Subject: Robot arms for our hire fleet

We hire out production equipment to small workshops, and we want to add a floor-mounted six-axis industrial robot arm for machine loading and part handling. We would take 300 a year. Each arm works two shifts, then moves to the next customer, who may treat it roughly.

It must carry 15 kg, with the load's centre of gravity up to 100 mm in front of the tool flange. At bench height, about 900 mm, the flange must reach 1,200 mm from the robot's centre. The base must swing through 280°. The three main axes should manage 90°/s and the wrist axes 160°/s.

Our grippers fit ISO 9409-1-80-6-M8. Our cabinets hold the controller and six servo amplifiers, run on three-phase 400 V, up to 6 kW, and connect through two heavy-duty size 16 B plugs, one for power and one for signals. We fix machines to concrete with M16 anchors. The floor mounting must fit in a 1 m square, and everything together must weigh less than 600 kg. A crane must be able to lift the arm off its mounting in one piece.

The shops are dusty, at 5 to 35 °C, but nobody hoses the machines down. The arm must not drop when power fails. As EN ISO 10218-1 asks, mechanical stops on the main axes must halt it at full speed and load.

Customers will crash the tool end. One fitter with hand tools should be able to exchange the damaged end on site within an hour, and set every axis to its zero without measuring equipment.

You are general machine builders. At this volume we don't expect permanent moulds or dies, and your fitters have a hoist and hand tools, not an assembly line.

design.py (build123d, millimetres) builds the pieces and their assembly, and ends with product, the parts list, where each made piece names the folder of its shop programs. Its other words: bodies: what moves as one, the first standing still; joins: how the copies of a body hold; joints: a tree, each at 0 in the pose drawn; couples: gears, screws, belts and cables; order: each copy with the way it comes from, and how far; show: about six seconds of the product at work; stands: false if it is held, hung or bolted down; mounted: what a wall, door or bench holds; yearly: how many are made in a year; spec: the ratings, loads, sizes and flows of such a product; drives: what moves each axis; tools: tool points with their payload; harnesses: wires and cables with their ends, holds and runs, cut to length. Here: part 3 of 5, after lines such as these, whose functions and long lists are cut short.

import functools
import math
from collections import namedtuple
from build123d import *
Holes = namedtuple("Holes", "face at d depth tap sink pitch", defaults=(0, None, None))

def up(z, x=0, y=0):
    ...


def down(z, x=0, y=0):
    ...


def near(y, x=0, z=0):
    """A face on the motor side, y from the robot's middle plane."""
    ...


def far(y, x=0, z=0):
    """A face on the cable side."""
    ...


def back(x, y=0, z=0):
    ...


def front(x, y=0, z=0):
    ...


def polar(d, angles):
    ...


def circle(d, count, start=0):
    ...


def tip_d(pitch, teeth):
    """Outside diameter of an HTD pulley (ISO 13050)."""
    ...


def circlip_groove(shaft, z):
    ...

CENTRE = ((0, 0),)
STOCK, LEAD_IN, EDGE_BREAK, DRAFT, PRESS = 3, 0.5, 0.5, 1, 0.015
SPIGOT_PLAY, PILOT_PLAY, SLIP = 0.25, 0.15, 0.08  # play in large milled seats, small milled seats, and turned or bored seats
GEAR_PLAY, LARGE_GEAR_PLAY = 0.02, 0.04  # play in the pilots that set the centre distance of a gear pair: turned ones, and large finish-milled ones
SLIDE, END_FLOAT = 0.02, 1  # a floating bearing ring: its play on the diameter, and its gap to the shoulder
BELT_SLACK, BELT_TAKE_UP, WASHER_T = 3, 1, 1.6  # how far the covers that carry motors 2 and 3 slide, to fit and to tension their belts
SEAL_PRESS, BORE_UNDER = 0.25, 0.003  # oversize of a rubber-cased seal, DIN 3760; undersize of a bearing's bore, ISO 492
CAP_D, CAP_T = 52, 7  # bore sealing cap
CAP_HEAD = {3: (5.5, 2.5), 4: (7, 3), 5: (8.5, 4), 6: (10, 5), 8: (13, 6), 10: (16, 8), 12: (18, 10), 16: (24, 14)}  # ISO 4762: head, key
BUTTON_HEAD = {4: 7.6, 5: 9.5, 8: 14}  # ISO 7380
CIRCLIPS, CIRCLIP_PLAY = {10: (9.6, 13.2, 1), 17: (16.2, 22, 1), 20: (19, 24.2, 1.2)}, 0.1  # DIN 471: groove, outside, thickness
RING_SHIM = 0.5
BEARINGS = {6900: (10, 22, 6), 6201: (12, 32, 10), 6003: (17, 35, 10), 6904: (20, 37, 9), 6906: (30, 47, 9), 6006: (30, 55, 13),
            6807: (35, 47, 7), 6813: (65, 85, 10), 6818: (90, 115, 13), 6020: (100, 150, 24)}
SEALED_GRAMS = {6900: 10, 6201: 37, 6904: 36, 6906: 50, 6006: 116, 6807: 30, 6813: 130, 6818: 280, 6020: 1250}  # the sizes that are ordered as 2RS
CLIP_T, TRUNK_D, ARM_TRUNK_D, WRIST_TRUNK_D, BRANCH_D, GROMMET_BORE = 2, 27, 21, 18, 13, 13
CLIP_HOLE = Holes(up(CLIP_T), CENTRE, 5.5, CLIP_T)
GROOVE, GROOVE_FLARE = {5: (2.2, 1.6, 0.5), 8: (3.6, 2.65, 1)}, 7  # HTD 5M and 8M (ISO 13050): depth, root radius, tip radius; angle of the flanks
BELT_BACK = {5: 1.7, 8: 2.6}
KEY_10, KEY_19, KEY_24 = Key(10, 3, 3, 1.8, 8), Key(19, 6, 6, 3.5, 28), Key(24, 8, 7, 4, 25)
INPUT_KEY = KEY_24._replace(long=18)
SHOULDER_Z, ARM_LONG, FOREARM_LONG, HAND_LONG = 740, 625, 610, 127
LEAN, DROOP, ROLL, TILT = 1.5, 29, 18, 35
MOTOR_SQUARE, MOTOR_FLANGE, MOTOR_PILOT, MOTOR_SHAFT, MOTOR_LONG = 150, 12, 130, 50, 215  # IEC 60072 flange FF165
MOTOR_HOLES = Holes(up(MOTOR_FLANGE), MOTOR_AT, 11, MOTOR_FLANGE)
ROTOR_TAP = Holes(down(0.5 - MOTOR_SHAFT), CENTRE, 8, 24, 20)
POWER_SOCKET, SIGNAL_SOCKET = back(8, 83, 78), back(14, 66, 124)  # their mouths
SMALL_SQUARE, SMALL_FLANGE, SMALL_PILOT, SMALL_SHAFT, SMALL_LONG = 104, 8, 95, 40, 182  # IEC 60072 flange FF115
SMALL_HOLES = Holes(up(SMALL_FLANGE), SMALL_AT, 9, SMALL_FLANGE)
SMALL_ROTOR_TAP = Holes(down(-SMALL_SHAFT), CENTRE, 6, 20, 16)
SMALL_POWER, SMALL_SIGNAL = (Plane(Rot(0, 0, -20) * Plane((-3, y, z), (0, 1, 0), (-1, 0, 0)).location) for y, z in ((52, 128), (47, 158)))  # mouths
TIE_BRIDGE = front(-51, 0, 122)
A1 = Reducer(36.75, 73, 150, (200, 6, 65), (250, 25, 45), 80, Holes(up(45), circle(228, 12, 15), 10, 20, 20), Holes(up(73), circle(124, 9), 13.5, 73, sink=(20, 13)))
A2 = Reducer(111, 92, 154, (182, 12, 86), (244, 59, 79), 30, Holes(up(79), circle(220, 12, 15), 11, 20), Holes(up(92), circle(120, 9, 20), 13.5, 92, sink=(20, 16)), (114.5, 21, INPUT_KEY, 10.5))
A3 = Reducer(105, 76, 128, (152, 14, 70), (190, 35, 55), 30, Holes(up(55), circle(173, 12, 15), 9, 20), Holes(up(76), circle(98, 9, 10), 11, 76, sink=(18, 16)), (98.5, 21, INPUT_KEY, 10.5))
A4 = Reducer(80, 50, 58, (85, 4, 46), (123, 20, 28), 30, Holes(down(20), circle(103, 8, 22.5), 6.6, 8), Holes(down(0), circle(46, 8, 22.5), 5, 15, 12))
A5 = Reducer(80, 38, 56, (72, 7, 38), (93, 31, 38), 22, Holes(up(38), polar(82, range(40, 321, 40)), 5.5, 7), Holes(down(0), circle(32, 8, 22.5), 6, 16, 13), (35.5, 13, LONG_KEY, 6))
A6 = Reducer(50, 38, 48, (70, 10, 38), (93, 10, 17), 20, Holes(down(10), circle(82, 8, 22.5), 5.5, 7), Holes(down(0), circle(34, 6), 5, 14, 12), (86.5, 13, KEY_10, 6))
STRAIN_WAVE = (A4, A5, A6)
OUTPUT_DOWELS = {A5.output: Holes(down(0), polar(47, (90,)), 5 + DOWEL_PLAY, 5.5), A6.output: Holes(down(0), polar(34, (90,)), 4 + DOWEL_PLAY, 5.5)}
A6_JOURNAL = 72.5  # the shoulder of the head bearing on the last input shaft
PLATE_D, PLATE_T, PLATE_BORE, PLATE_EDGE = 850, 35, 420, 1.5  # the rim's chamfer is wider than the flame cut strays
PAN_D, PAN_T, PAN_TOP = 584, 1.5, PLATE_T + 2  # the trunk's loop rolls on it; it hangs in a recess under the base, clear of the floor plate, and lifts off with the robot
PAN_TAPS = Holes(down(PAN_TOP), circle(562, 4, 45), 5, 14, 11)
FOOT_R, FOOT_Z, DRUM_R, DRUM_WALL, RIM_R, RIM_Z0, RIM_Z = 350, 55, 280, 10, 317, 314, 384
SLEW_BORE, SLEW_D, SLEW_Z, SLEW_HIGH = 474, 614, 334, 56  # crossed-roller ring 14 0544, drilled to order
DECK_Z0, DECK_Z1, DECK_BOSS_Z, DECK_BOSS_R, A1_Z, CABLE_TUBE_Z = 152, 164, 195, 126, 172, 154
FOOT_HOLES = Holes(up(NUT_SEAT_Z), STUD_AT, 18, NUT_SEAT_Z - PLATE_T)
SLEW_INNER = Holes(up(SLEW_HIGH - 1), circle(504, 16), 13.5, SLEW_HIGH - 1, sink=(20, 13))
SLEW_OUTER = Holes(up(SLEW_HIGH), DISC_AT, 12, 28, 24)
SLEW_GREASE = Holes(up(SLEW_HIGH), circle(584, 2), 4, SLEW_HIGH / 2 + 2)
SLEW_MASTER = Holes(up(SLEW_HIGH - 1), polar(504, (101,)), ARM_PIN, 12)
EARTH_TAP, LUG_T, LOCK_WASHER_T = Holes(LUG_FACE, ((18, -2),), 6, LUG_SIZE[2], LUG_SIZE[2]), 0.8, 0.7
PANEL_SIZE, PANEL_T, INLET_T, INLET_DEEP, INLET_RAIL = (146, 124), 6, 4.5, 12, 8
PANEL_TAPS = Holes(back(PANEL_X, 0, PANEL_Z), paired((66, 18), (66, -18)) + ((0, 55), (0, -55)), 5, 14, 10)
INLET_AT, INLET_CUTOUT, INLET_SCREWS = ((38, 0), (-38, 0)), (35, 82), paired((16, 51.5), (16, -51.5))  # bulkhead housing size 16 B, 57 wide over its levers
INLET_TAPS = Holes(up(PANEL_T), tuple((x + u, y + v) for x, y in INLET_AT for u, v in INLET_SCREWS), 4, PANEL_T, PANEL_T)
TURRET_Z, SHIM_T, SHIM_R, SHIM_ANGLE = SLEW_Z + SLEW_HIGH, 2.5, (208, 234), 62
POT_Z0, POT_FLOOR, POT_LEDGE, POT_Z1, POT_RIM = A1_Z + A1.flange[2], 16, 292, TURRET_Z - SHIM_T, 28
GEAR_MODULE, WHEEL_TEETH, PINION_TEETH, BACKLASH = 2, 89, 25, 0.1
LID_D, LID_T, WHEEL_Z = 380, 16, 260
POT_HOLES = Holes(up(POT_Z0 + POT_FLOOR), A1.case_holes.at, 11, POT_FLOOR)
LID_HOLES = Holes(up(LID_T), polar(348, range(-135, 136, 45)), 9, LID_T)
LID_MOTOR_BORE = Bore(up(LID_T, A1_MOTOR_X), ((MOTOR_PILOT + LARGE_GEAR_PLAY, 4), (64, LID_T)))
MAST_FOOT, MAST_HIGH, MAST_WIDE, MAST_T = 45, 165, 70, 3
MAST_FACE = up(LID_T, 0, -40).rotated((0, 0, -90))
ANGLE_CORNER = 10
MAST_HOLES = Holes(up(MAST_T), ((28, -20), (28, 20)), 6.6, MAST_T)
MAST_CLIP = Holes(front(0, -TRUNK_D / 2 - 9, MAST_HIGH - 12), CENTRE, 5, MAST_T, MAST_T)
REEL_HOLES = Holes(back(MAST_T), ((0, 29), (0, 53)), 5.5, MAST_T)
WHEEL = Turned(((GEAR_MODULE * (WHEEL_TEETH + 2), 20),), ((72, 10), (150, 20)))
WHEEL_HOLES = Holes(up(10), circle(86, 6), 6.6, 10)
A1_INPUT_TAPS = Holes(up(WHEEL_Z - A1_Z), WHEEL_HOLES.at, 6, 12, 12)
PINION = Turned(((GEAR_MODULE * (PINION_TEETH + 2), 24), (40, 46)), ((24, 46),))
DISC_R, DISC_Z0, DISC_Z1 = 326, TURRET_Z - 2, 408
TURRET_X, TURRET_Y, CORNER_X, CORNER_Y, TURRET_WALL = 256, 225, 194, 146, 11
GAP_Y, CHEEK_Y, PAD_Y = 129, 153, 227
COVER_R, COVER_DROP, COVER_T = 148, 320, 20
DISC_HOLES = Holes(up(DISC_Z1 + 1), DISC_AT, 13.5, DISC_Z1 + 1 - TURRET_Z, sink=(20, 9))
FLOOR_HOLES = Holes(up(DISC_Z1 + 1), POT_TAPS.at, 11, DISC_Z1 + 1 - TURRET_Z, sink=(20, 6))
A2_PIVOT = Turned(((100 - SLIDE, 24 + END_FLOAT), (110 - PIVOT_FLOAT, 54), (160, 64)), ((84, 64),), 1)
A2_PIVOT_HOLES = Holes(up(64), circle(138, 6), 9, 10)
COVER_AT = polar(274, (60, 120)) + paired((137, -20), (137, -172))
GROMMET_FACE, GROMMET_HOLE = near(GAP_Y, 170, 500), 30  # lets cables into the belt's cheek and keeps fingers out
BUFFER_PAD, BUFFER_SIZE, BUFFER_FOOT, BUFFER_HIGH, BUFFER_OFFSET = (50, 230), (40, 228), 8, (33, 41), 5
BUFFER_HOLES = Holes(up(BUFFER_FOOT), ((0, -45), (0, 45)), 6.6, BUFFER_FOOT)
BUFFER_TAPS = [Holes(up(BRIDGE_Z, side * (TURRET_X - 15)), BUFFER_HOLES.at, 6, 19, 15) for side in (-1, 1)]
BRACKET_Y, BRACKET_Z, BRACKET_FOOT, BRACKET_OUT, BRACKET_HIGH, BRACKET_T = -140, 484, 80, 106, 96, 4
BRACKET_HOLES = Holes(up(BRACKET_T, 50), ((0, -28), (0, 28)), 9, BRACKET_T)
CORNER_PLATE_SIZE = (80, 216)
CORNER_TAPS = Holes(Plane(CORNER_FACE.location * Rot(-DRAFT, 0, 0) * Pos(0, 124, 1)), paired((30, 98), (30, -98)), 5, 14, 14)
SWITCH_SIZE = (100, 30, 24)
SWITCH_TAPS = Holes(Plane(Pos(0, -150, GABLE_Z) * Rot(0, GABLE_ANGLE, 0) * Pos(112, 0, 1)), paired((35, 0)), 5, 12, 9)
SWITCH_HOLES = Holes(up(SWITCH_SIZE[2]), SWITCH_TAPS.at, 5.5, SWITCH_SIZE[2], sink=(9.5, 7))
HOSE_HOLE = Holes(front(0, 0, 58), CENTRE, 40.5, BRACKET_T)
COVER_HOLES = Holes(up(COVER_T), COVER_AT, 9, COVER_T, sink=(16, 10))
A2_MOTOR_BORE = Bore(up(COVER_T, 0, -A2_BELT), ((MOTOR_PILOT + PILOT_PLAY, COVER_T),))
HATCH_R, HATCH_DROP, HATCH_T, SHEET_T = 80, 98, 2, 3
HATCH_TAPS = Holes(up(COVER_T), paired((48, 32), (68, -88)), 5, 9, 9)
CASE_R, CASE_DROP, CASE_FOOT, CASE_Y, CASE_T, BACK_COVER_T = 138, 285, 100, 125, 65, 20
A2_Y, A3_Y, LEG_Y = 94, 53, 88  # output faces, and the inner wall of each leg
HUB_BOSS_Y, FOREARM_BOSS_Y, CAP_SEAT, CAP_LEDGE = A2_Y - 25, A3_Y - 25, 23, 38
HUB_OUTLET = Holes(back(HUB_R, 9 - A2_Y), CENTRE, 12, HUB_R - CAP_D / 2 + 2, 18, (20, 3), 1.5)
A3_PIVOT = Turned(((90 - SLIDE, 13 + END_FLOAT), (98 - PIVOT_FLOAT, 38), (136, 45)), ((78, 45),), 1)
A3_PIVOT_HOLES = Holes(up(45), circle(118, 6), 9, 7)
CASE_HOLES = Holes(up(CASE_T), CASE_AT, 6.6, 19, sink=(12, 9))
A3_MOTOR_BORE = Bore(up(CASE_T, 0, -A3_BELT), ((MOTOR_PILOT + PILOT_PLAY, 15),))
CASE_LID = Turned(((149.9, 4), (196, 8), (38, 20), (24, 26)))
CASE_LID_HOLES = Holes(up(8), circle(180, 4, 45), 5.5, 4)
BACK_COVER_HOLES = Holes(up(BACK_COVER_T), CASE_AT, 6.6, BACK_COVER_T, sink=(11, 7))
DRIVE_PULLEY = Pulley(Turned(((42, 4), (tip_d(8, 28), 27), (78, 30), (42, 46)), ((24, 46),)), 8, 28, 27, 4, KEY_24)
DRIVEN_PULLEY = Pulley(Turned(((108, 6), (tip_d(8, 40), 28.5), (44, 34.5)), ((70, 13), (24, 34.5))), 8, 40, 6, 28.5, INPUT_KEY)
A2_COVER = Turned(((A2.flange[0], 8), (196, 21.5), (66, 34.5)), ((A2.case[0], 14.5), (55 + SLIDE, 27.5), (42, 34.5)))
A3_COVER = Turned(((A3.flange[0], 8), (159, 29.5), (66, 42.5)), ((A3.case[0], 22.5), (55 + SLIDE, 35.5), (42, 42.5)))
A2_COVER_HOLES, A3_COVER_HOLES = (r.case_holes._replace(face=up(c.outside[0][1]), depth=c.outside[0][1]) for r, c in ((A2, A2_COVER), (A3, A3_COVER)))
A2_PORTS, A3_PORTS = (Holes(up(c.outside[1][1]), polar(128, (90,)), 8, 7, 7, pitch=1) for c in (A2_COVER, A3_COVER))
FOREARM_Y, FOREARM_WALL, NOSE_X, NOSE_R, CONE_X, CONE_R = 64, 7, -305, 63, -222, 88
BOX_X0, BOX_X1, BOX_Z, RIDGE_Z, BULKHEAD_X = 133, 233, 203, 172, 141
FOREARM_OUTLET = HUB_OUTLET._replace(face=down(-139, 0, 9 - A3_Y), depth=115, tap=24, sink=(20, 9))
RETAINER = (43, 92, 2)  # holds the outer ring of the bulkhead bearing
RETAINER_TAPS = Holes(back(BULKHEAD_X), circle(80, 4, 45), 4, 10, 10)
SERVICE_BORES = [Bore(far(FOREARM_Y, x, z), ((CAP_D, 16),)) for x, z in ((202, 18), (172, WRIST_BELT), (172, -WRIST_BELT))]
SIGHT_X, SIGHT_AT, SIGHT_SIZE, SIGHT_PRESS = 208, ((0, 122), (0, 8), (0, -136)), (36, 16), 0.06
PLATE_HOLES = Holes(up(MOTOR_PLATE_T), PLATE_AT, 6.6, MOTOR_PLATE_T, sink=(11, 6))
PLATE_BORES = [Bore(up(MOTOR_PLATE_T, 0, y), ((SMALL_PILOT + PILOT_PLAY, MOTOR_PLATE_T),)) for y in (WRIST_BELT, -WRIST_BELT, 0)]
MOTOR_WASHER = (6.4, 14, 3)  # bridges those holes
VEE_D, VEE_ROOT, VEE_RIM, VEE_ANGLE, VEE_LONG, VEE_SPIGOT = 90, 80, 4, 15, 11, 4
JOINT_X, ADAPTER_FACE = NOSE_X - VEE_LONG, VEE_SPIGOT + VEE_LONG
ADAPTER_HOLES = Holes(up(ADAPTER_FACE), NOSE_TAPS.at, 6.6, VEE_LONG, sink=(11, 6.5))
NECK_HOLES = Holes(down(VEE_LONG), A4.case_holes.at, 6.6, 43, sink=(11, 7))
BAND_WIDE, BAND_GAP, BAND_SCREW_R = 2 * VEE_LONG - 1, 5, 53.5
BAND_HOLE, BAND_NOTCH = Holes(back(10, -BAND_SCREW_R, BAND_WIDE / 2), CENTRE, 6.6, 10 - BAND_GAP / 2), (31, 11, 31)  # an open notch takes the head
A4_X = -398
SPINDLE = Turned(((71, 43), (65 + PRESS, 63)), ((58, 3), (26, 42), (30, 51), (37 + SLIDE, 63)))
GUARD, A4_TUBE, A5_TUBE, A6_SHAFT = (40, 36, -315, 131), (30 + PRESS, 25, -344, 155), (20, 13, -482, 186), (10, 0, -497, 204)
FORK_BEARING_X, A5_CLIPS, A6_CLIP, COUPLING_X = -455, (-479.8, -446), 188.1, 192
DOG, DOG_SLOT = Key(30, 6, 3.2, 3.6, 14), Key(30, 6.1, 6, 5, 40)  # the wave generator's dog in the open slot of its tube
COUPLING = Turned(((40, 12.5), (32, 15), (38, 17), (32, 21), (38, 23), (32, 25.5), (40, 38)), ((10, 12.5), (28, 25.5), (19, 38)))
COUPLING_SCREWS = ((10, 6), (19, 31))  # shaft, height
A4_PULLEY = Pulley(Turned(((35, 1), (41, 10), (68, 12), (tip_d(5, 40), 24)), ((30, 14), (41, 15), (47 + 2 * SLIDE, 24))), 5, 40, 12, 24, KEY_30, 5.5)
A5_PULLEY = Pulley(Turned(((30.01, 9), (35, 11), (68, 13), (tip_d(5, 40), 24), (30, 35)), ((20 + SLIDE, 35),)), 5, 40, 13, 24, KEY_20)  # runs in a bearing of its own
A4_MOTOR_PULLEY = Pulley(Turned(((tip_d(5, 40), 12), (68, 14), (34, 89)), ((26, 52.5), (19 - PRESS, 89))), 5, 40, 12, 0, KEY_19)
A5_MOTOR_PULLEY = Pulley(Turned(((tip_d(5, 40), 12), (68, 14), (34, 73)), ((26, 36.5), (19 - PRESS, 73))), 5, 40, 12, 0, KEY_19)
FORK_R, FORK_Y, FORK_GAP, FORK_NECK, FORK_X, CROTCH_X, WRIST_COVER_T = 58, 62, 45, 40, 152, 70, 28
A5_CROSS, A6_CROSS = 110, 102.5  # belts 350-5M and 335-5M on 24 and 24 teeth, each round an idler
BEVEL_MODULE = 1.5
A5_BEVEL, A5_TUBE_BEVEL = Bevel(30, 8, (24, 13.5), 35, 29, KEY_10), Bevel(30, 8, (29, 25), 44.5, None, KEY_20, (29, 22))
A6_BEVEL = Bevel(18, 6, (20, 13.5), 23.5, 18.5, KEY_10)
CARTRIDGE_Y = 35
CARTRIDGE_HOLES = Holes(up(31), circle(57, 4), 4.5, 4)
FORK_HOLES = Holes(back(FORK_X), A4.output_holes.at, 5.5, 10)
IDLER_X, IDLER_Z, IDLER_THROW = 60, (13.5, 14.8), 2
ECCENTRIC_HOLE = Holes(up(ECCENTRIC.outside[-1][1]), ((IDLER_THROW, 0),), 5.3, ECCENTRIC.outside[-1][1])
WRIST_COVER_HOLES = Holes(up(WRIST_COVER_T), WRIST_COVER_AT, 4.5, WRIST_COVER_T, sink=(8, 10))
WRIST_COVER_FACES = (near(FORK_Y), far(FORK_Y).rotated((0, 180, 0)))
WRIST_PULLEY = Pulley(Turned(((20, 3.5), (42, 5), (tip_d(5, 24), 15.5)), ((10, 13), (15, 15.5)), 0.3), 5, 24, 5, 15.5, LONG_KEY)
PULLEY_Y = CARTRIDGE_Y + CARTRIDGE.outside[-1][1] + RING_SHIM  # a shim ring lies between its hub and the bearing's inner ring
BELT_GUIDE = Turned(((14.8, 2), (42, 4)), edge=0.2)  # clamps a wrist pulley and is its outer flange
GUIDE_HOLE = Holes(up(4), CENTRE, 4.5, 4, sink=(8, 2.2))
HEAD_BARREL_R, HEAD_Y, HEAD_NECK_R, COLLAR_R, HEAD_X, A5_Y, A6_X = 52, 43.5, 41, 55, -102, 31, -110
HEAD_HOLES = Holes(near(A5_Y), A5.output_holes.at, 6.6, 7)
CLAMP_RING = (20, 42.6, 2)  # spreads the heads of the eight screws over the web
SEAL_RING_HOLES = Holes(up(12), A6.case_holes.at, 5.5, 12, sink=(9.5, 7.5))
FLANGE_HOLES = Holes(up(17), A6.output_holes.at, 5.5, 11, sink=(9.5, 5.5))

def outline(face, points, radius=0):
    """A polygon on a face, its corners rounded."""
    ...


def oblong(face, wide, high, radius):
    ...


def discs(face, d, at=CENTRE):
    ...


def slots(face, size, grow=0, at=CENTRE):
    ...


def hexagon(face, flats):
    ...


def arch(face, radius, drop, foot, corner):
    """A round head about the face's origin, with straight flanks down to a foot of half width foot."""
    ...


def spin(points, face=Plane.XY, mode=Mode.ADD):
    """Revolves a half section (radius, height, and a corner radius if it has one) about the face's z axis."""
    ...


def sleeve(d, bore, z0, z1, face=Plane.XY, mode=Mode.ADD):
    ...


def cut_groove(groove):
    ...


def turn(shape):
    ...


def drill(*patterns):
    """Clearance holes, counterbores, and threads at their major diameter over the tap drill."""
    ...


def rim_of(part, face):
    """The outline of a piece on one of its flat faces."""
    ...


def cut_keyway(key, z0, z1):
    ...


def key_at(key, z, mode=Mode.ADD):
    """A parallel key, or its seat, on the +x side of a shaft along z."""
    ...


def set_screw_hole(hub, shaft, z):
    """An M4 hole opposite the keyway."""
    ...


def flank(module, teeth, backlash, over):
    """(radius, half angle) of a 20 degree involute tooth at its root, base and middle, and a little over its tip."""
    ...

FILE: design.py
def toothed(face, teeth, side):
    """The outline of a wheel from one flank, with a tooth on +x."""
    with BuildSketch(face) as sketch:
        edges = []
        for k in range(teeth):
            rise, fall, ahead = ([(r * math.cos(t := 2 * math.pi * j / teeth + s * a), r * math.sin(t)) for r, a in side] for j, s in ((k, -1), (k, 1), (k + 1, -1)))
            edges += [Edge.make_line(*rise[:2]), Edge.make_three_point_arc(*rise[1:]), Edge.make_line(rise[3], fall[3]),
                      Edge.make_three_point_arc(*fall[:0:-1]), Edge.make_line(fall[1], fall[0]), Edge.make_line(fall[0], ahead[0])]
        add(Face(Wire(edges)))
    return sketch.sketch


def make_a1_gear_wheel():
    with BuildPart() as wheel:
        turn(WHEEL)
        extrude(toothed(up(-1), WHEEL_TEETH, flank(GEAR_MODULE, WHEEL_TEETH, BACKLASH, 0.3)), 60, mode=Mode.INTERSECT)
        drill(WHEEL_HOLES)
    return wheel.part


def make_a1_pinion():
    with BuildPart() as pinion:
        turn(PINION)
        extrude(toothed(up(-1), PINION_TEETH, flank(GEAR_MODULE, PINION_TEETH, BACKLASH, 0.3)), 60, mode=Mode.INTERSECT)
        cut_keyway(KEY_24, 0, PINION.outside[-1][1])
    return pinion.part


@functools.cache
def make_bevel_gear(b):
    """Stock mitre gear with the apex of its cone at the origin"""
    cos, r = math.sqrt(0.5), BEVEL_MODULE * b.teeth / 2
    side = [(rho * cos / (2 * r - rho * cos), a / cos) for rho, a in flank(BEVEL_MODULE, b.teeth / cos, BACKLASH, 0.2)]
    tip, root, toe = BEVEL_MODULE * cos, 1.6 * BEVEL_MODULE * cos, 1 - b.face * cos / r
    with BuildPart() as gear:
        loft([toothed(up(z), b.teeth, [(k * z, a) for k, a in side]) for z in (r / 2, b.back + 1)], ruled=True)
        spin([(b.key.shaft / 2, toe * (r + root)), (toe * (r - root), toe * (r + root)), (toe * (r + tip), toe * (r - tip)), (r + tip, r - tip), (r - root, r + root), (b.hub[0] / 2, r + root),
              (b.hub[0] / 2, b.back - 1), (b.hub[1] / 2, b.back - 1), (b.hub[1] / 2, b.back), (b.key.shaft / 2, b.back)], mode=Mode.INTERSECT)
        cut_keyway(b.key, 0, b.back)
        if b.screw:
            drill(set_screw_hole(b.hub[0], b.key.shaft, b.screw))
        else:
            sleeve(b.recess[0], 0, 0, b.recess[1], mode=Mode.SUBTRACT)
    return gear.part


def groove_flank(p, offset=0):
    """The groove on +x: where its root arc ends, its tip arc begins, and that arc meets the tip circle; with offset, the path of a cutter of that radius."""
    (deep, root, edge), tip = GROOVE[p.pitch], tip_d(p.pitch, p.teeth) / 2
    along, across = (Vector(1, 0).rotate(Axis.Z, GROOVE_FLARE + a) for a in (0, 90))
    centre = Vector(tip - deep + root, 0)
    beside = centre + across * (root + edge)
    corner = beside + along * (math.sqrt((tip - edge) ** 2 - beside.dot(across) ** 2) - beside.dot(along))
    return [(v.X, v.Y) for v in (centre + across * (root - offset), corner - across * (edge + offset), corner.normalized() * (tip + offset))]


@functools.cache
def pulley(p):
    _, root, edge = GROOVE[p.pitch]
    foot, neck, crest = groove_flank(p)
    with BuildSketch() as groove:
        with BuildLine():
            Line(foot, neck)
            RadiusArc(neck, crest, -edge)
            Polyline(crest, (crest[0] + 1, crest[1]), (crest[0] + 1, 0))
            mirror(about=Plane.XZ)
            RadiusArc((foot[0], -foot[1]), foot, root)
        make_face()
    with BuildPart() as wheel:
        turn(p.shape)
        with BuildSketch(up(p.z0)):
            with PolarLocations(0, p.teeth):
                add(groove.sketch)
        extrude(amount=p.z1 - p.z0, mode=Mode.SUBTRACT)
        cut_keyway(p.key, 0, p.shape.outside[-1][1])
        if p.screw:
            drill(set_screw_hole(next(d for d, z in p.shape.outside if z > p.screw), p.key.shaft, p.screw))
    return wheel.part


def make_drive_pulley():
    return pulley(DRIVE_PULLEY)


def make_driven_pulley():
    return pulley(DRIVEN_PULLEY)


def make_a4_pulley():
    return pulley(A4_PULLEY)


def make_a5_pulley():
    return pulley(A5_PULLEY)


def make_a4_motor_pulley():
    return pulley(A4_MOTOR_PULLEY)


def make_a5_motor_pulley():
    return pulley(A5_MOTOR_PULLEY)


def make_wrist_pulley():
    return pulley(WRIST_PULLEY)


# ---------------------------------------------------------------- sheet pieces


def sheet(sketch, thickness, d, at):
    with BuildPart() as plate:
        extrude(sketch, thickness)
        extrude(discs(up(0), d, at), thickness, mode=Mode.SUBTRACT)
    return plate.part


def make_hatch():
    return sheet(arch(up(0), HATCH_R, HATCH_DROP, HATCH_R, 6), HATCH_T, 5.5, HATCH_TAPS.at)


def make_cheek_cover():
    with BuildPart() as cover:
        add(sheet(arch(up(0), COVER_R, COVER_DROP, COVER_R, 10), SHEET_T, 9, COVER_AT))
        chamfer(rim_of(cover.part, up(SHEET_T)).edges(), EDGE_BREAK)
    return cover.part


def make_cable_pan():
    return sheet(discs(up(0), PAN_D), PAN_T, 5.5, PAN_TAPS.at + CENTRE)


def make_pot_shim():
    with BuildSketch() as sector:
        Circle(SHIM_R[1])
        Circle(SHIM_R[0], mode=Mode.SUBTRACT)
        Polygon((0, 0), *polar(4 * SHIM_R[1], (-SHIM_ANGLE / 2, SHIM_ANGLE / 2)), align=None, mode=Mode.INTERSECT)
    return sheet(sector.sketch, SHIM_T, FLOOR_HOLES.d, [at for at in FLOOR_HOLES.at if at[0] > 0])


def make_clamp_ring():
    inside, d, thick = CLAMP_RING
    return sheet(discs(up(0), d) - discs(up(0), inside), thick, 6.4, HEAD_HOLES.at)


def make_bearing_retainer():
    inside, d, thick = RETAINER
    return sheet(discs(up(0), d) - discs(up(0), inside), thick, 4.5, RETAINER_TAPS.at)


def make_corner_plate():
    return sheet(oblong(up(0), *CORNER_PLATE_SIZE, 6), HATCH_T, 5.5, CORNER_TAPS.at)


def connector_panel_blank():
    with BuildPart() as panel:
        add(sheet(oblong(up(0), *PANEL_SIZE, 16), PANEL_T, 5.5, PANEL_TAPS.at))
        for x, y in INLET_AT:
            extrude(oblong(up(0, x, y), *INLET_CUTOUT, 3), PANEL_T, mode=Mode.SUBTRACT)
    return panel.part


def make_connector_panel():
    with BuildPart() as panel:
        add(connector_panel_blank())
        drill(INLET_TAPS)
    return panel.part


def angle(foot, high, wide, t):
    """A bent angle: foot along x, upright along z, inside radius 1.25 t."""
    with BuildPart() as bent:
        with BuildSketch(Plane.XZ) as section:
            Polygon((0, 0), (foot, 0), (foot, t), (t, t), (t, high), (0, high), align=None)
            fillet(section.vertices().sort_by_distance((t, t, 0))[0], 1.25 * t)
            fillet(section.vertices().sort_by_distance((0, 0, 0))[0], 2.25 * t)
        extrude(amount=wide / 2, both=True)
        fillet(bent.edges().filter_by(Axis.X).group_by(Axis.Z)[-1], ANGLE_CORNER)
    return bent.part


def make_cable_mast():
    with BuildPart() as mast:
        add(angle(MAST_FOOT, MAST_HIGH, MAST_WIDE, MAST_T))
        drill(MAST_HOLES, MAST_CLIP, REEL_HOLES)
    return mast.part


def make_hose_bracket():
    with BuildPart() as bracket:
        add(angle(BRACKET_FOOT, BRACKET_OUT, BRACKET_HIGH, BRACKET_T))
        drill(BRACKET_HOLES, HOSE_HOLE)
    return bracket.part


# ---------------------------------------------------------------- bought drives


def socket(mouth, d):
    """An angled circular socket on its foot."""
    sleeve(d, 0, -20, 0, mouth)
    extrude(oblong(Plane(mouth.offset(-12).origin, mouth.z_dir, mouth.x_dir), 14, d - 2, 3), -22)
    sleeve(d - 5, 0, -1, 0, mouth, Mode.SUBTRACT)


@functools.cache
def make_motor_flange():
    with BuildPart() as flange:
        extrude(oblong(up(0), MOTOR_SQUARE, MOTOR_SQUARE, 10), MOTOR_FLANGE)
        sleeve(MOTOR_PILOT, 0, -3.5, 0)
        drill(MOTOR_HOLES, Holes(up(MOTOR_FLANGE), CENTRE, 30.1, 16))
    return flange.part


@functools.cache
def make_motor_stator():
    with BuildPart() as stator:
        spin([(37, MOTOR_FLANGE), (70, MOTOR_FLANGE), (70, 52), (67, 52), (66, 105, 5), (37, 105)])
        with BuildSketch(up(58)):
            with PolarLocations(67, 28):
                Rectangle(9, 5)
        extrude(amount=50, mode=Mode.SUBTRACT)  # cooling ribs
        socket(POWER_SOCKET, 20)
    return stator.part


@functools.cache
def make_motor_brake():
    with BuildPart() as brake:
        spin([(10.05, 105), (52, 105), (51, 140, 4), (10.05, 140)])
        socket(SIGNAL_SOCKET, 16)
    return brake.part


@functools.cache
def make_motor_resolver():
    with BuildPart() as resolver:
        spin([(7, 140), (41, 140), (41, 172), (38.5, 174), (38.5, MOTOR_LONG, 3), (5, MOTOR_LONG), (5, MOTOR_LONG - 2), (0, MOTOR_LONG - 2), (0, 192), (7, 192)])
    return resolver.part


@functools.cache
def make_motor_rotor():
    end = 0.5 - MOTOR_SHAFT
    with BuildPart() as rotor:
        spin([(0, end), (11.5, end), (12, end + 0.5), (12, -4), (15, -4), (15, 12.1), (36.5, 12.1), (36.5, 104.9), (10, 104.9), (10, 139), (6, 139), (6, 190), (0, 190)])
        key_at(KEY_24, -30)
        drill(ROTOR_TAP)
    return rotor.part


@functools.cache
def make_wrist_motor_stator():
    with BuildPart() as stator:
        extrude(oblong(up(0), SMALL_SQUARE, SMALL_SQUARE, 6), SMALL_FLANGE)
        sleeve(SMALL_PILOT, 0, -3, 0)
        with BuildSketch(up(SMALL_FLANGE)):
            RectangleRounded(SMALL_SQUARE, SMALL_SQUARE, 6)
            with GridLocations(SMALL_SQUARE, SMALL_SQUARE, 2, 2):
                RectangleRounded(39, 39, 8, mode=Mode.SUBTRACT)
        extrude(amount=62)
        spin([(0, -3), (12.55, -3), (12.55, 8), (24.5, 8), (24.5, 70), (0, 70)], mode=Mode.SUBTRACT)
        drill(SMALL_HOLES)
    return stator.part


@functools.cache
def make_wrist_motor_brake():
    with BuildPart() as brake:
        spin([(6.05, 70), (45, 70), (44, 112, 3), (39, 113), (39, 146), (6.05, 146)])
        socket(SMALL_POWER, 20)
        extrude(oblong(TIE_BRIDGE, 12, 5, 1), -14)
        extrude(oblong(TIE_BRIDGE.offset(-1.5), 7, 9, 1), -2.5, mode=Mode.SUBTRACT)
    return brake.part


@functools.cache
def make_wrist_motor_resolver():
    with BuildPart() as resolver:
        spin([(7, 146), (37, 146), (37, 170, 3), (26, 170), (25, SMALL_LONG, 3), (0, SMALL_LONG), (0, 168), (7, 168)])
        socket(SMALL_SIGNAL, 16)
    return resolver.part


@functools.cache
def make_wrist_motor_rotor():
    with BuildPart() as rotor:
        spin([(0, -SMALL_SHAFT), (9, -SMALL_SHAFT), (9.5, 0.5 - SMALL_SHAFT), (9.5, -4), (12.5, -4), (12.5, 8.1), (24, 8.1), (24, 69.9), (6, 69.9), (6, 166), (0, 166)])
        key_at(KEY_19, -23)
        drill(SMALL_ROTOR_TAP)
    return rotor.part


def pilot_play(r):
    return SLIP if r in STRAIN_WAVE else PILOT_PLAY


def make_reducer_case(r):
    """Pin ring or circular spline, with the outer race of the output bearing."""
    (d, z0, z1), bore_r = r.case, (r.output - pilot_play(r)) / 2 + 0.05
    pilot = (d - (LARGE_GEAR_PLAY if r == A1 else pilot_play(r))) / 2
    with BuildPart() as case:
        spin([(bore_r, z0), (pilot - LEAD_IN, z0), (pilot, z0 + 3 * LEAD_IN), (pilot, z1), (bore_r, z1)])
        sleeve(r.flange[0], d - 1, *r.flange[1:])
        sleeve(2 * bore_r + 6, 0, z0 + 1.95, z0 + 6.05, mode=Mode.SUBTRACT)
        if r in STRAIN_WAVE:
            sleeve(2 * bore_r + 8, r.core + 0.1, z1 - 5, r.long)
        drill(r.case_holes)
    return case.part


def make_reducer_output(r):
    """Carrier, or output flange with its flexspline."""
    with BuildPart() as output:
        sleeve(r.output - pilot_play(r), r.core + 0.1, 0, 18 if r in STRAIN_WAVE else r.long)
        sleeve(r.output + 6, r.output - 1, r.case[1] + 2, r.case[1] + 6)
        if r in STRAIN_WAVE:
            sleeve(r.output - 0.4, r.output - 3, 18, r.case[2] - 6)
        else:
            sleeve(r.core + 8.1, 0, 24.95, 45.05, mode=Mode.SUBTRACT)
        drill(r.output_holes)
        if r in (A2, A3):
            drill(Holes(up(r.long), circle(43, 3), 6, r.long))
        if r.output in OUTPUT_DOWELS:
            drill(OUTPUT_DOWELS[r.output])
    return output.part


def make_reducer_input(r):
    """Input shaft with its sun gear or wave generator."""
    with BuildPart() as shaft:
        if r in STRAIN_WAVE:
            sleeve(r.output - 3.1, 0, 18.05, r.case[2] - 5.05)
        else:
            sleeve(r.core + 8, 0, 25, 45)
        if r == A1:
            top, pilot = WHEEL_Z - A1_Z, (WHEEL.inside[0][0] - GEAR_PLAY) / 2
            spin([(0, 5), (r.core / 2, 5), (r.core / 2, top - 12), (49, top - 12), (49, top), (pilot, top), (pilot, top + 8), (0, top + 8)])
            drill(A1_INPUT_TAPS, Holes(up(top + 8), CENTRE, 64, top + 8))
        elif r == A4:
            sleeve(r.core, 0, 5, A4_TUBE[2] - A4_X - END_FLOAT)
            spigot = A4_TUBE[1] / 2 - 0.1
            spin([(0, r.long), (spigot, r.long), (spigot, r.long + 22), (spigot - 1, r.long + 24), (0, r.long + 24)])
            key_at(DOG, r.long + 13)
            drill(Holes(up(r.long + 24), CENTRE, 21, r.long + 24))
        else:
            shoulder, long, key, seat = r.shaft_end
            sleeve(r.core, 0, 5, shoulder)
            sleeve(key.shaft, 0, shoulder, shoulder + long)
            key_at(key, shoulder + seat)
            if r == A6:
                journal, _, wide = BEARINGS[6003]
                sleeve(r.core + 1, journal, A6_JOURNAL, shoulder, mode=Mode.SUBTRACT)
                cut_groove(circlip_groove(journal, A6_JOURNAL + wide))
            else:
                drill(input_tap(r))
    return shaft.part


def input_tap(r):
    shoulder, long, key, _ = r.shaft_end
    return Holes(up(shoulder + long), CENTRE, *((8, 24, 20) if key == INPUT_KEY else (4, 13, 10)))


def make_slewing_inner():
    with BuildPart() as ring:
        spin([(SLEW_BORE / 2, 0), (269, 0), (269, 20), (275, 20), (275, 36), (269, 36), (269, SLEW_HIGH - 1), (SLEW_BORE / 2, SLEW_HIGH - 1)])
        drill(SLEW_INNER, SLEW_MASTER)
    return ring.part


def make_slewing_outer():
    with BuildPart() as ring:
        spin([(270, 1), (SLEW_D / 2, 1), (SLEW_D / 2, SLEW_HIGH), (270, SLEW_HIGH), (270, 36.05), (275.05, 36.05), (275.05, 19.95), (270, 19.95)])
        drill(SLEW_OUTER, SLEW_GREASE)
        for x, _ in SLEW_GREASE.at:  # the grease ways run on to the rollers
            drill(Holes((back if x > 0 else front)(x, 0, SLEW_HIGH / 2), CENTRE, 3, 20))
    return ring.part


def make_belt(pitch, teeth, motor_teeth, centres, wide, idler=None):
    """The back of a toothed belt, from a pulley at the origin to one on +x and back under its idler; without its teeth"""
    r0, r1 = tip_d(pitch, teeth) / 2 + 0.02, tip_d(pitch, motor_teeth) / 2 + 0.02
    with BuildPart() as belt:
        with BuildSketch():
            for grow, mode in ((BELT_BACK[pitch], Mode.ADD), (0, Mode.SUBTRACT)):
                wheels = [(Vector(0, 0), r0 + grow), (Vector(centres, 0), r1 + grow)]
                if idler:
                    wheels.append((Vector(idler), grow - BELT_BACK[pitch] - BEARINGS[6201][1] / 2 - 0.02))
                pairs = list(zip(wheels, wheels[1:] + wheels[:1]))
                normals = [(b - a).normalized().rotate(Axis.Z, -math.degrees(math.acos((ra - rb) / (b - a).length))) for (a, ra), (b, rb) in pairs]
                with BuildLine():
                    for ((a, ra), (b, rb)), normal, onward in zip(pairs, normals, normals[1:] + normals[:1]):
                        span = Line(a + normal * ra, b + normal * rb)
                        TangentArc(span @ 1, b + onward * rb, tangent=span % 1)
                make_face(mode=mode)
        extrude(amount=wide)
    return belt.part


def coupling_taps():
    return [set_screw_hole(COUPLING.outside[0][0], *screw) for screw in COUPLING_SCREWS]


def make_coupling():
    """Two keyed hubs on a metal bellows, into which the motor's shaft reaches; the bellows has a solid wall"""
    with BuildPart() as coupling:
        turn(COUPLING)
        cut_keyway(KEY_10, 0, COUPLING.inside[0][1])
        cut_keyway(KEY_19, COUPLING.inside[1][1], COUPLING.inside[2][1])
        drill(*coupling_taps())
    return coupling.part


# ---------------------------------------------------------------- standard parts


@functools.cache
def make_ring(inside, d, high):
    """A washer, a sealing cap or a plain sleeve."""
    with BuildPart() as ring:
        sleeve(d, inside, 0, high)
    return ring.part


@functools.cache
def bearing_ring(code, seat, play):
    """From the ring's seat to its raceway; the balls of a sealed bearing are one bead on its inner ring"""
    d, outside, wide = BEARINGS[code]
    r, half = round(d + 0.32 * (outside - d), 1) / 2 + play, wide / 6 + play / 2
    bead = [(r, wide / 2 - half), (r + wide / 6, wide / 2 - half), (r + wide / 6, wide / 2 + half), (r, wide / 2 + half)]
    with BuildPart() as ring:
        spin([(seat / 2, 0), (r, 0), *bead * (code in SEALED_GRAMS), (r, wide), (seat / 2, wide)])
    return ring.part


def make_inner(code):
    return bearing_ring(code, BEARINGS[code][0] - BORE_UNDER, 0)


def make_outer(code):
    return bearing_ring(code, BEARINGS[code][1], 0.1)


def make_circlip(shaft):
    """Without its lugs"""
    inside, d, thick = CIRCLIPS[shaft]
    with BuildPart() as circlip:
        sleeve(d, inside, 0, thick)
        extrude(oblong(up(0, d / 2), inside, 3, 1), thick, mode=Mode.SUBTRACT)
    return circlip.part


@functools.cache
def make_lip_seal(shaft, d, wide):
    """DIN 3760 form A, its lip as it stands before the shaft spreads it."""
    wall = min(1.5, (d - shaft) / 6)
    r, case = shaft / 2 - wall / 5, (d + SEAL_PRESS) / 2
    with BuildPart() as seal:
        spin([(r, wide / 8), (r + wall, wide / 8), (r + 1.3 * wall, 0.75 * wide), (case - wall, 0.75 * wide), (case - wall, 0), (case, 0), (case, wide), (r + 0.7 * wall, wide), (r, wide / 2)])
    return seal.part


def make_swivel_seal():
    """A lip that the turret's disc bends down by 0.6."""
    r, tip = RIM_R - 7, DISC_Z0 - RIM_Z + 0.6
    with BuildPart() as seal:
        spin([(r, 0), (r + 7, 0), (r + 7, 1.2), (r + 2.5, 1.2), (r + 8, tip - 1.4), (r + 7.5, tip), (r, 1.8)])
    return seal.part


def make_grommet():
    """Slit on one side, to go round a finished harness."""
    r, bore_r = GROMMET_HOLE / 2, GROMMET_BORE / 2
    with BuildPart() as grommet:
        spin([(bore_r, -3), (r + 4, -3), (r + 4, 0), (r, 0), (r, TURRET_WALL), (r + 3, TURRET_WALL), (r - 1, TURRET_WALL + 4), (bore_r, TURRET_WALL + 4)])
        extrude(outline(up(-3), [(0, -0.1), (r + 5, -0.1), (r + 5, 0.1), (0, 0.1)]), TURRET_WALL + 7, mode=Mode.SUBTRACT)
    return grommet.part


@functools.cache
def make_screw(kind, d, long):
    head, key = CAP_HEAD[d]
    with BuildPart() as screw:
        shank = [(0, -long), (d / 2 - 0.5, -long), (d / 2, 0.5 - long), (d / 2, 0)]
        if kind == "ISO4762":
            top = d
            spin(shank + [(head / 2, 0), (head / 2, 0.9 * d), (0.45 * head, top), (0, top)])
        elif kind == "ISO7380":
            top, head, key = 0.55 * d, BUTTON_HEAD[d], 0.6 * d
            spin(shank + [(head / 2, 0), (head / 2, 0.15 * top), (0.45 * head, 0.4 * top), (0.38 * d, top), (0, top)])
        else:
            top, key = 0, d / 2
            spin(shank + [(0, 0)])
        if kind != "ROD":
            extrude(hexagon(up(top), key), -0.5 * (top or d), mode=Mode.SUBTRACT)
    return screw.part


def make_nut(d, flats, high):
    with BuildPart() as nut:
        extrude(hexagon(up(0), flats), high)
        sleeve(d, 0, 0, high, mode=Mode.SUBTRACT)
    return nut.part


def make_anchor():
    """Only the part of a floor anchor that stands above the concrete"""
    with BuildPart() as anchor:
        spin([(0, -PLATE_T), (8, -PLATE_T), (8, 0), (15, 0), (15, 3), (0, 3)])
        extrude(hexagon(up(3), 24), 10)
    return anchor.part

@functools.cache
def make_plug(d, long=12):
    """DIN 908 screw plug."""
    with BuildPart() as plug:
        spin([(0, -long), (d / 2, -long), (d / 2, 0), (d / 2 + 2.5, 0), (d / 2 + 2.5, 3), (0, 3)])
        extrude(hexagon(up(3), d / 2), -7, mode=Mode.SUBTRACT)
    return plug.part


def make_nipple():
    """DIN 71412 form A."""
    with BuildPart() as nipple:
        spin([(0, -5.5), (4, -5.5), (4, 3), (2.4, 6), (3.25, 8), (2.2, 10), (0, 10)])
        extrude(hexagon(up(0), 9), 3)
    return nipple.part


def make_breather():
    with BuildPart() as breather:
        spin([(0, -10), (6, -10), (6, 0), (14, 0), (14, 20, 3), (0, 20)])
    return breather.part


@functools.cache
def make_gland(d, flats, high, inside):
    """Two halves that latch round a finished cable and are screwed in as one; drawn as one piece with its seam"""
    nose = inside / 2 + 5
    with BuildPart() as gland:
        spin([(0, -8), (d / 2, -8), (d / 2, 4), (nose + 1, 7), (nose, high, 3), (0, high)])
        extrude(hexagon(up(0), flats), 4)
        sleeve(inside + 4, 0, -8, 6, mode=Mode.SUBTRACT)
        sleeve(inside, 0, 6, high, mode=Mode.SUBTRACT)
        extrude(oblong(up(3.5), 2 * flats, 0.3, 0.1), high, mode=Mode.SUBTRACT)
    return gland.part


def clip_eye(d):
    return (-d / 2 - 9, 0, d / 2 + 2.5)


@functools.cache
def make_clip(d):
    """DIN 3016 rubber-lined clip, its screw hole at the origin and its bundle along y."""
    x, _, z = clip_eye(d)
    with BuildPart() as clip:
        extrude(outline(up(0), [(x - 1, -6), (5, -6), (5, 6), (x - 1, 6)], 2), CLIP_T)
        sleeve(d + 4, d, -6, 6, near(0, x, z))
        drill(CLIP_HOLE)
    return clip.part


def make_key(size):
    with BuildPart() as key:
        key_at(size, 0)
    return key.part


def make_eye_bolt():
    """DIN 580 M12: two lift 480 kg on slings at 45 degrees, the robot without its floor plate."""
    with BuildPart() as bolt:
        spin([(0, -20.5), (6, -20.5), (6, 0), (15, 0), (15, 4), (8, 10), (0, 10)])
        with Locations(near(0, 0, 28)):
            Torus(21, 6)
    return bolt.part


def make_buffer_foot():
    return sheet(oblong(up(0, -BUFFER_OFFSET), *BUFFER_SIZE, 3), BUFFER_FOOT, BUFFER_HOLES.d, BUFFER_HOLES.at)


def make_shoulder_buffer():
    """Polyurethane cast on its steel foot; +x points away from the axis."""
    (wide, long), (inner, outer) = BUFFER_SIZE, BUFFER_HIGH
    with BuildPart() as buffer:
        extrude(outline(near(0, -BUFFER_OFFSET), [(-wide / 2, BUFFER_FOOT), (wide / 2, BUFFER_FOOT), (wide / 2, outer), (-wide / 2, inner)]), long / 2, both=True)
        fillet([e for e in buffer.edges() if e.center().Z > BUFFER_FOOT + 1], 3)
        extrude(discs(BUFFER_HOLES.face, 12, BUFFER_HOLES.at), outer, mode=Mode.SUBTRACT)
    return buffer.part


@functools.cache
def make_buffer(d, high, stud, long):
    with BuildPart() as buffer:
        spin([(0, -long), (stud / 2, -long), (stud / 2, 0), (d / 2, 0), (d / 2 - 1, high, d / 10), (0, high)])
    return buffer.part


def blanking_plug(shape, press=SIGHT_PRESS, deep=6):
    """shape: the outline of its hole, grown by so much."""
    with BuildPart() as plug:
        extrude(shape(press), -deep)
        extrude(shape(3), 1)
    return plug.part


@functools.cache
def make_oval_plug(size, press=SIGHT_PRESS):
    return blanking_plug(lambda grow: slots(up(0), size, grow), press)


def make_round_plug(d, deep=6):
    return blanking_plug(lambda grow: discs(up(0), d + grow), SEAL_PRESS, deep)


def make_square_plug(wide, high, corner):
    return blanking_plug(lambda grow: oblong(up(0), wide + grow, high + grow, corner + grow / 2))


def make_inlet():
    """Bulkhead housing with its crimp insert, the rail for earths and screens behind it, and two locking levers; without contacts"""
    with BuildPart() as lever:
        extrude(outline(Plane.YZ, [(26, 13), (36, 13), (66, 28), (62, 36), (26, 23)], 2), 28.5, both=True)
        extrude(oblong(up(0), 43, 115, 1), 50, mode=Mode.SUBTRACT)
    with BuildPart() as inlet:
        add(sheet(oblong(up(0), 43, 113, 4), INLET_T, 4.5, INLET_SCREWS))
        extrude(oblong(up(0), 43, 93, 5), 29)
        extrude(oblong(up(0), INLET_CUTOUT[0] - 1, INLET_CUTOUT[1] - 5, 3), -INLET_DEEP)
        extrude(oblong(up(-INLET_DEEP), 34, 77, 3) - oblong(up(-INLET_DEEP), 31, 70, 2), -INLET_RAIL)
        extrude(oblong(up(29), 36, 86, 3), -16, mode=Mode.SUBTRACT)
        with PolarLocations(0, 2):
            add(lever.part)
    return inlet.part


def make_supply_conduit():
    """Bulkhead elbow M40 with a stub of corrugated conduit, for the lines of the user's tool."""
    ribs = [(r, 30 + 10 * k + dz) for k in range(17) for r, dz in ((19, 0), (22, 2), (22, 6), (19, 8))]
    with BuildPart() as conduit:
        spin([(0, -60), (26, -60, 8), (26, -BRACKET_T), (20, -BRACKET_T), (20, 9), (16, 9), (16, -40), (0, -40)])
        spin([(0, -25), (22, -25, 10), (22, 28), *ribs, (16, 198), (16, 30), (0, 30)], Plane(Pos(40, 0, -32) * Rot(0, 0, -32) * Rot(90, 0, 0)))
    return conduit.part


def make_reference_switch():
    long, wide, high = SWITCH_SIZE
    with BuildPart() as switch:
        extrude(oblong(up(0), long, wide, 4), high)
        drill(SWITCH_HOLES)
    return switch.part


# ---------------------------------------------------------------- places

# Cap screws are class 10.9; in or on aluminium they get the torque of class 8.8. All screws, set screws and nuts but the earth screws go in with medium thread locker,
# and the face joints of the gear rooms get liquid gasket; neither is a piece
# name: standard, thread, length, and the holes that the screws sit in
SCREWS = {
    "Base stud": ("ROD", 16, 100, FOOT_HOLES),
    "Slewing screw": ("ISO4762", 12, 60, SLEW_INNER),
    "Disc screw": ("ISO4762", 12, 30, DISC_HOLES),
    "Floor screw": ("ISO4762", 10, 35, FLOOR_HOLES),
    "Pan screw": ("ISO7380", 5, 10, PAN_TAPS._replace(face=down(PAN_TOP - PAN_T))),
    "Panel screw": ("ISO7380", 5, 12, PANEL_TAPS._replace(face=up(PANEL_T))),
    "Inlet screw": ("ISO4762", 4, 10, INLET_TAPS._replace(face=up(PANEL_T + INLET_T))),
    "Earth screw": ("ISO4762", 6, 12, Holes(up(LUG_T + LOCK_WASHER_T), CENTRE, 6.4, LOCK_WASHER_T)),
    "Clip screw": ("ISO4762", 5, 10, CLIP_HOLE),
    "A1 carrier screw": ("ISO4762", 12, 80, A1.output_holes),
    "A1 case screw": ("ISO4762", 10, 35, POT_HOLES),
    "Wheel screw": ("ISO4762", 6, 20, WHEEL_HOLES),
    "Pot lid screw": ("ISO4762", 8, 30, LID_HOLES),
    "Mast screw": ("ISO4762", 6, 16, MAST_HOLES),
    "Liner screw": ("ISO4762", 5, 20, REEL_HOLES),
    "Motor screw": ("ISO4762", 10, 30, MOTOR_HOLES),
    "A1 motor screw": ("ISO4762", 10, 25, MOTOR_HOLES),
    "End screw M8": ("ISO4762", 8, 20, Holes(up(3), CENTRE, 9, 3)),
    "End screw M6": ("ISO4762", 6, 16, Holes(up(3), CENTRE, 6.6, 3)),
    "End screw M4": ("ISO7380", 4, 10, GUIDE_HOLE),
    "A2 carrier screw": ("ISO4762", 12, 100, A2.output_holes),
    "A2 case screw": ("ISO4762", 10, 50, A2_COVER_HOLES),
    "A2 pivot screw": ("ISO4762", 8, 30, A2_PIVOT_HOLES),
    "Shoulder cover screw": ("ISO4762", 8, 25, COVER_HOLES._replace(face=up(COVER_T + WASHER_T))),
    "Cheek cover screw": ("ISO7380", 8, 16, Holes(up(SHEET_T), COVER_AT, 9, SHEET_T)),
    "Hatch screw": ("ISO7380", 5, 10, HATCH_TAPS._replace(face=up(HATCH_T))),
    "Corner screw": ("ISO7380", 5, 10, CORNER_TAPS._replace(face=up(HATCH_T))),
    "Buffer screw": ("ISO4762", 6, 20, BUFFER_HOLES),
    "Bracket screw": ("ISO4762", 8, 16, BRACKET_HOLES),
    "Switch screw": ("ISO4762", 5, 25, SWITCH_HOLES),
    "A3 carrier screw": ("ISO4762", 10, 80, A3.output_holes),
    "A3 case screw": ("ISO4762", 8, 45, A3_COVER_HOLES),
    "A3 pivot screw": ("ISO4762", 8, 20, A3_PIVOT_HOLES),
    "Belt case screw": ("ISO4762", 6, 70, CASE_HOLES._replace(face=up(CASE_T + WASHER_T))),
    "Case lid screw": ("ISO7380", 5, 12, CASE_LID_HOLES),
    "Leg cover screw": ("ISO4762", 6, 25, BACK_COVER_HOLES),
    "Motor plate screw": ("ISO4762", 6, 16, PLATE_HOLES),
    "Wrist motor screw": ("ISO4762", 6, 20, SMALL_HOLES._replace(face=up(SMALL_FLANGE + MOTOR_WASHER[2]))),
    "Blanking screw": ("ISO7380", 8, 10, Holes(up(0), CENTRE, 8, 0)),
    "Idler screw": ("ISO7380", 5, 35, ECCENTRIC_HOLE),
    "Retainer screw": ("ISO4762", 4, 10, RETAINER_TAPS._replace(face=up(RETAINER[2]))),
    "Adapter screw": ("ISO4762", 6, 16, ADAPTER_HOLES),
    "Wrist clamp screw": ("ISO4762", 6, 25, BAND_HOLE),
    "Roll housing screw": ("ISO4762", 6, 60, NECK_HOLES),
    "Collar screw": ("ISO7380", 5, 8, Holes(up(0), CENTRE, 5, 0)),
    "Fork screw": ("ISO4762", 5, 80, FORK_HOLES._replace(face=front(FORK_X - FORK_HOLES.depth))),
    "A5 case screw": ("ISO4762", 5, 16, A5.case_holes),
    "Head screw": ("ISO4762", 6, 20, HEAD_HOLES._replace(face=up(CLAMP_RING[2]))),
    "Cartridge screw": ("ISO4762", 4, 12, CARTRIDGE_HOLES),
    "Wrist cover screw": ("ISO4762", 4, 25, WRIST_COVER_HOLES),
    "Seal ring screw": ("ISO4762", 5, 20, SEAL_RING_HOLES),
    "Flange screw": ("ISO4762", 5, 16, FLANGE_HOLES),
}


def screws(name, *places):
    kind, d, long, h = SCREWS[name]
    return [place * h.face.location * Pos(*at, -h.sink[1] if h.sink else 0) * make_screw(kind, d, long) for place in places for at in h.at]


def on(frame, face, turn=0):
    return frame * face.location * Rot(0, 0, turn)


def lift(z):
    return Pos(0, 0, z)


def seats(frame, h):
    return [on(frame, h.face) * Pos(*at, -h.sink[1] if h.sink else 0) for at in h.at]


def set_screw_at(hub, shaft, z):
    return on(hub, front(-shaft / 2 - 5, 0, z))


WORLD = Location()
SHOULDER = lift(SHOULDER_Z)
ARM = SHOULDER * Rot(0, LEAN, 0)
ELBOW = ARM * lift(ARM_LONG)
FOREARM = Pos(ELBOW.position) * Rot(0, -DROOP, 0)
ROLLED = FOREARM * Rot(ROLL, 0, 0)
WRIST = ROLLED * Pos(-FOREARM_LONG, 0, 0)
HEAD = WRIST * Rot(0, TILT, 0)

PANEL = on(WORLD, PANEL_TAPS.face)
LID = lift(POT_LEDGE)
MAST = on(LID, MAST_FACE)
BRACKET = on(WORLD, back(TURRET_X, BRACKET_Y, BRACKET_Z))
HOSE = on(BRACKET, HOSE_HOLE.face, 180)
SWITCH = on(WORLD, SWITCH_TAPS.face)
COVER, CHEEK = on(SHOULDER, near(PAD_Y)), on(SHOULDER, far(PAD_Y))
CASE, LEG_COVER = on(ELBOW, near(CASE_Y)), on(ELBOW, far(CASE_Y))
CASE_LID_AT = CASE * lift(CASE_T - CASE_LID.outside[0][1])
MOTOR_PLATE = on(FOREARM, back(BOX_X1))

A1_AT, A2_AT, A3_AT = lift(A1_Z), on(SHOULDER, near(A2_Y)), on(ELBOW, near(A3_Y))
A4_AT, A5_AT, A6_AT = on(FOREARM, back(A4_X)), on(WRIST, near(A5_Y)), on(HEAD, back(A6_X), 180)
A2_OUT, A3_OUT = on(ARM, near(A2_Y)), on(FOREARM, near(A3_Y))
A2_PIVOT_AT, A3_PIVOT_AT = on(SHOULDER, far(CHEEK_Y - A2_PIVOT.outside[1][1])), on(ELBOW, far(LEG_Y - A3_PIVOT.outside[1][1]))

MOTORS = (on(LID, LID_MOTOR_BORE.face), on(COVER, A2_MOTOR_BORE.face), on(CASE, A3_MOTOR_BORE.face, 180))
WRIST_MOTORS = [on(MOTOR_PLATE, b.face) for b in PLATE_BORES]
DRIVEN = [place * lift(r.shaft_end[0] - DRIVEN_PULLEY.shape.inside[0][1]) for place, r in ((A2_AT, A2), (A3_AT, A3))]
A2_COVER_AT, A3_COVER_AT = A2_AT * lift(A2.flange[2]), A3_AT * lift(A3.flange[2])
INPUT_SEALS = [place * lift(c.inside[1][1]) for place, c in ((A2_COVER_AT, A2_COVER), (A3_COVER_AT, A3_COVER))]
INPUT_BEARINGS = [place * lift(-BEARINGS[6006][2] - END_FLOAT / 2) for place in INPUT_SEALS]
NIPPLES, OUTLETS = seats(A2_COVER_AT, A2_PORTS) + seats(A3_COVER_AT, A3_PORTS), seats(ARM, HUB_OUTLET) + seats(FOREARM, FOREARM_OUTLET)
RAILS = [on(WORLD, taps.face, a) for taps, a in zip(BUFFER_TAPS, (180, 0))]
# Caps behind the outputs of reducers 2 and 3, then those of the forearm's ports
CAPS = [A2_OUT * lift(CAP_T - CAP_SEAT), A3_OUT * lift(CAP_T - CAP_SEAT), *[on(FOREARM, b.face) for b in SERVICE_BORES]]
SHAFT_ENDS = [on(m, down(-MOTOR_SHAFT)) for m in MOTORS] + [p * lift(DRIVEN_PULLEY.shape.outside[-1][1]) for p in DRIVEN]

ADAPTER_AT, NECK_AT = on(FOREARM, front(NOSE_X + VEE_SPIGOT)), on(FOREARM, front(JOINT_X))
BANDS = [on(FOREARM, front(JOINT_X + BAND_WIDE / 2), a) for a in (0, 180)]
ROLL_HOUSING_AT = on(FOREARM, front(A4_X + A4.flange[1]))
SPINDLE_AT = on(ROLLED, front(A4_X + SPINDLE.inside[0][1]))
OUTER_SHAFT, INNER_SHAFTS = on(FOREARM, back(0)), on(ROLLED, back(0), 180)
A4_PULLEY_AT, A5_PULLEY_AT = OUTER_SHAFT * lift(BULKHEAD_X), INNER_SHAFTS * lift(BULKHEAD_X + A4_PULLEY.shape.inside[1][1])
A4_MOTOR_PULLEY_AT, A5_MOTOR_PULLEY_AT = (m * lift(-4 - p.shape.outside[-1][1]) for m, p in zip(WRIST_MOTORS, (A4_MOTOR_PULLEY, A5_MOTOR_PULLEY)))
SMALL_SHAFT_ENDS = [on(m, down(-SMALL_SHAFT - 0.5)) for m in WRIST_MOTORS[:2]]
COUPLING_AT = INNER_SHAFTS * lift(COUPLING_X)
# The axes across the wrist: input of axis 5, input of axis 6, and the shaft through the tilt axis
ACROSS = (on(WRIST, near(0, A5_CROSS)), on(WRIST, far(0, A6_CROSS)), on(WRIST, far(0)))
CROSS = (ACROSS[0] * Rot(0, 0, 180 / A5_BEVEL.teeth), ACROSS[1] * Rot(0, 0, 180 / A6_BEVEL.teeth), on(HEAD, far(0), 180 / A6_BEVEL.teeth))
CARTRIDGES = [a * lift(CARTRIDGE_Y) for a in ACROSS]
A5_TUBE_GEAR = on(WRIST, back(A5_CROSS), 180)
GEAR_SHIMS = [A5_TUBE_GEAR * lift(z) for z in (A5_TUBE_BEVEL.back, A5_TUBE_BEVEL.recess[1] - RING_SHIM)]  # chosen in pairs, to set the mesh and take up the play
A6_GEARS = (on(WRIST, back(A6_CROSS), 180), CROSS[1], CROSS[2], on(HEAD, front(0)))
WRIST_PULLEYS = [c * lift(PULLEY_Y) for c in (*CROSS, on(WRIST, near(0)))]
PULLEY_ENDS = [p * lift(WRIST_PULLEY.z1 - BELT_GUIDE.outside[0][1]) for p in WRIST_PULLEYS]
IDLERS = [on(WRIST, face) * Pos(IDLER_X, z) for face, z in zip(WRIST_COVER_FACES, IDLER_Z)]
WRIST_BELTS = [on(WRIST, face) * lift(PULLEY_Y - FORK_Y + 6) for face in WRIST_COVER_FACES]
CLAMP_RING_AT = on(HEAD, far(HEAD_HOLES.depth - A5_Y))
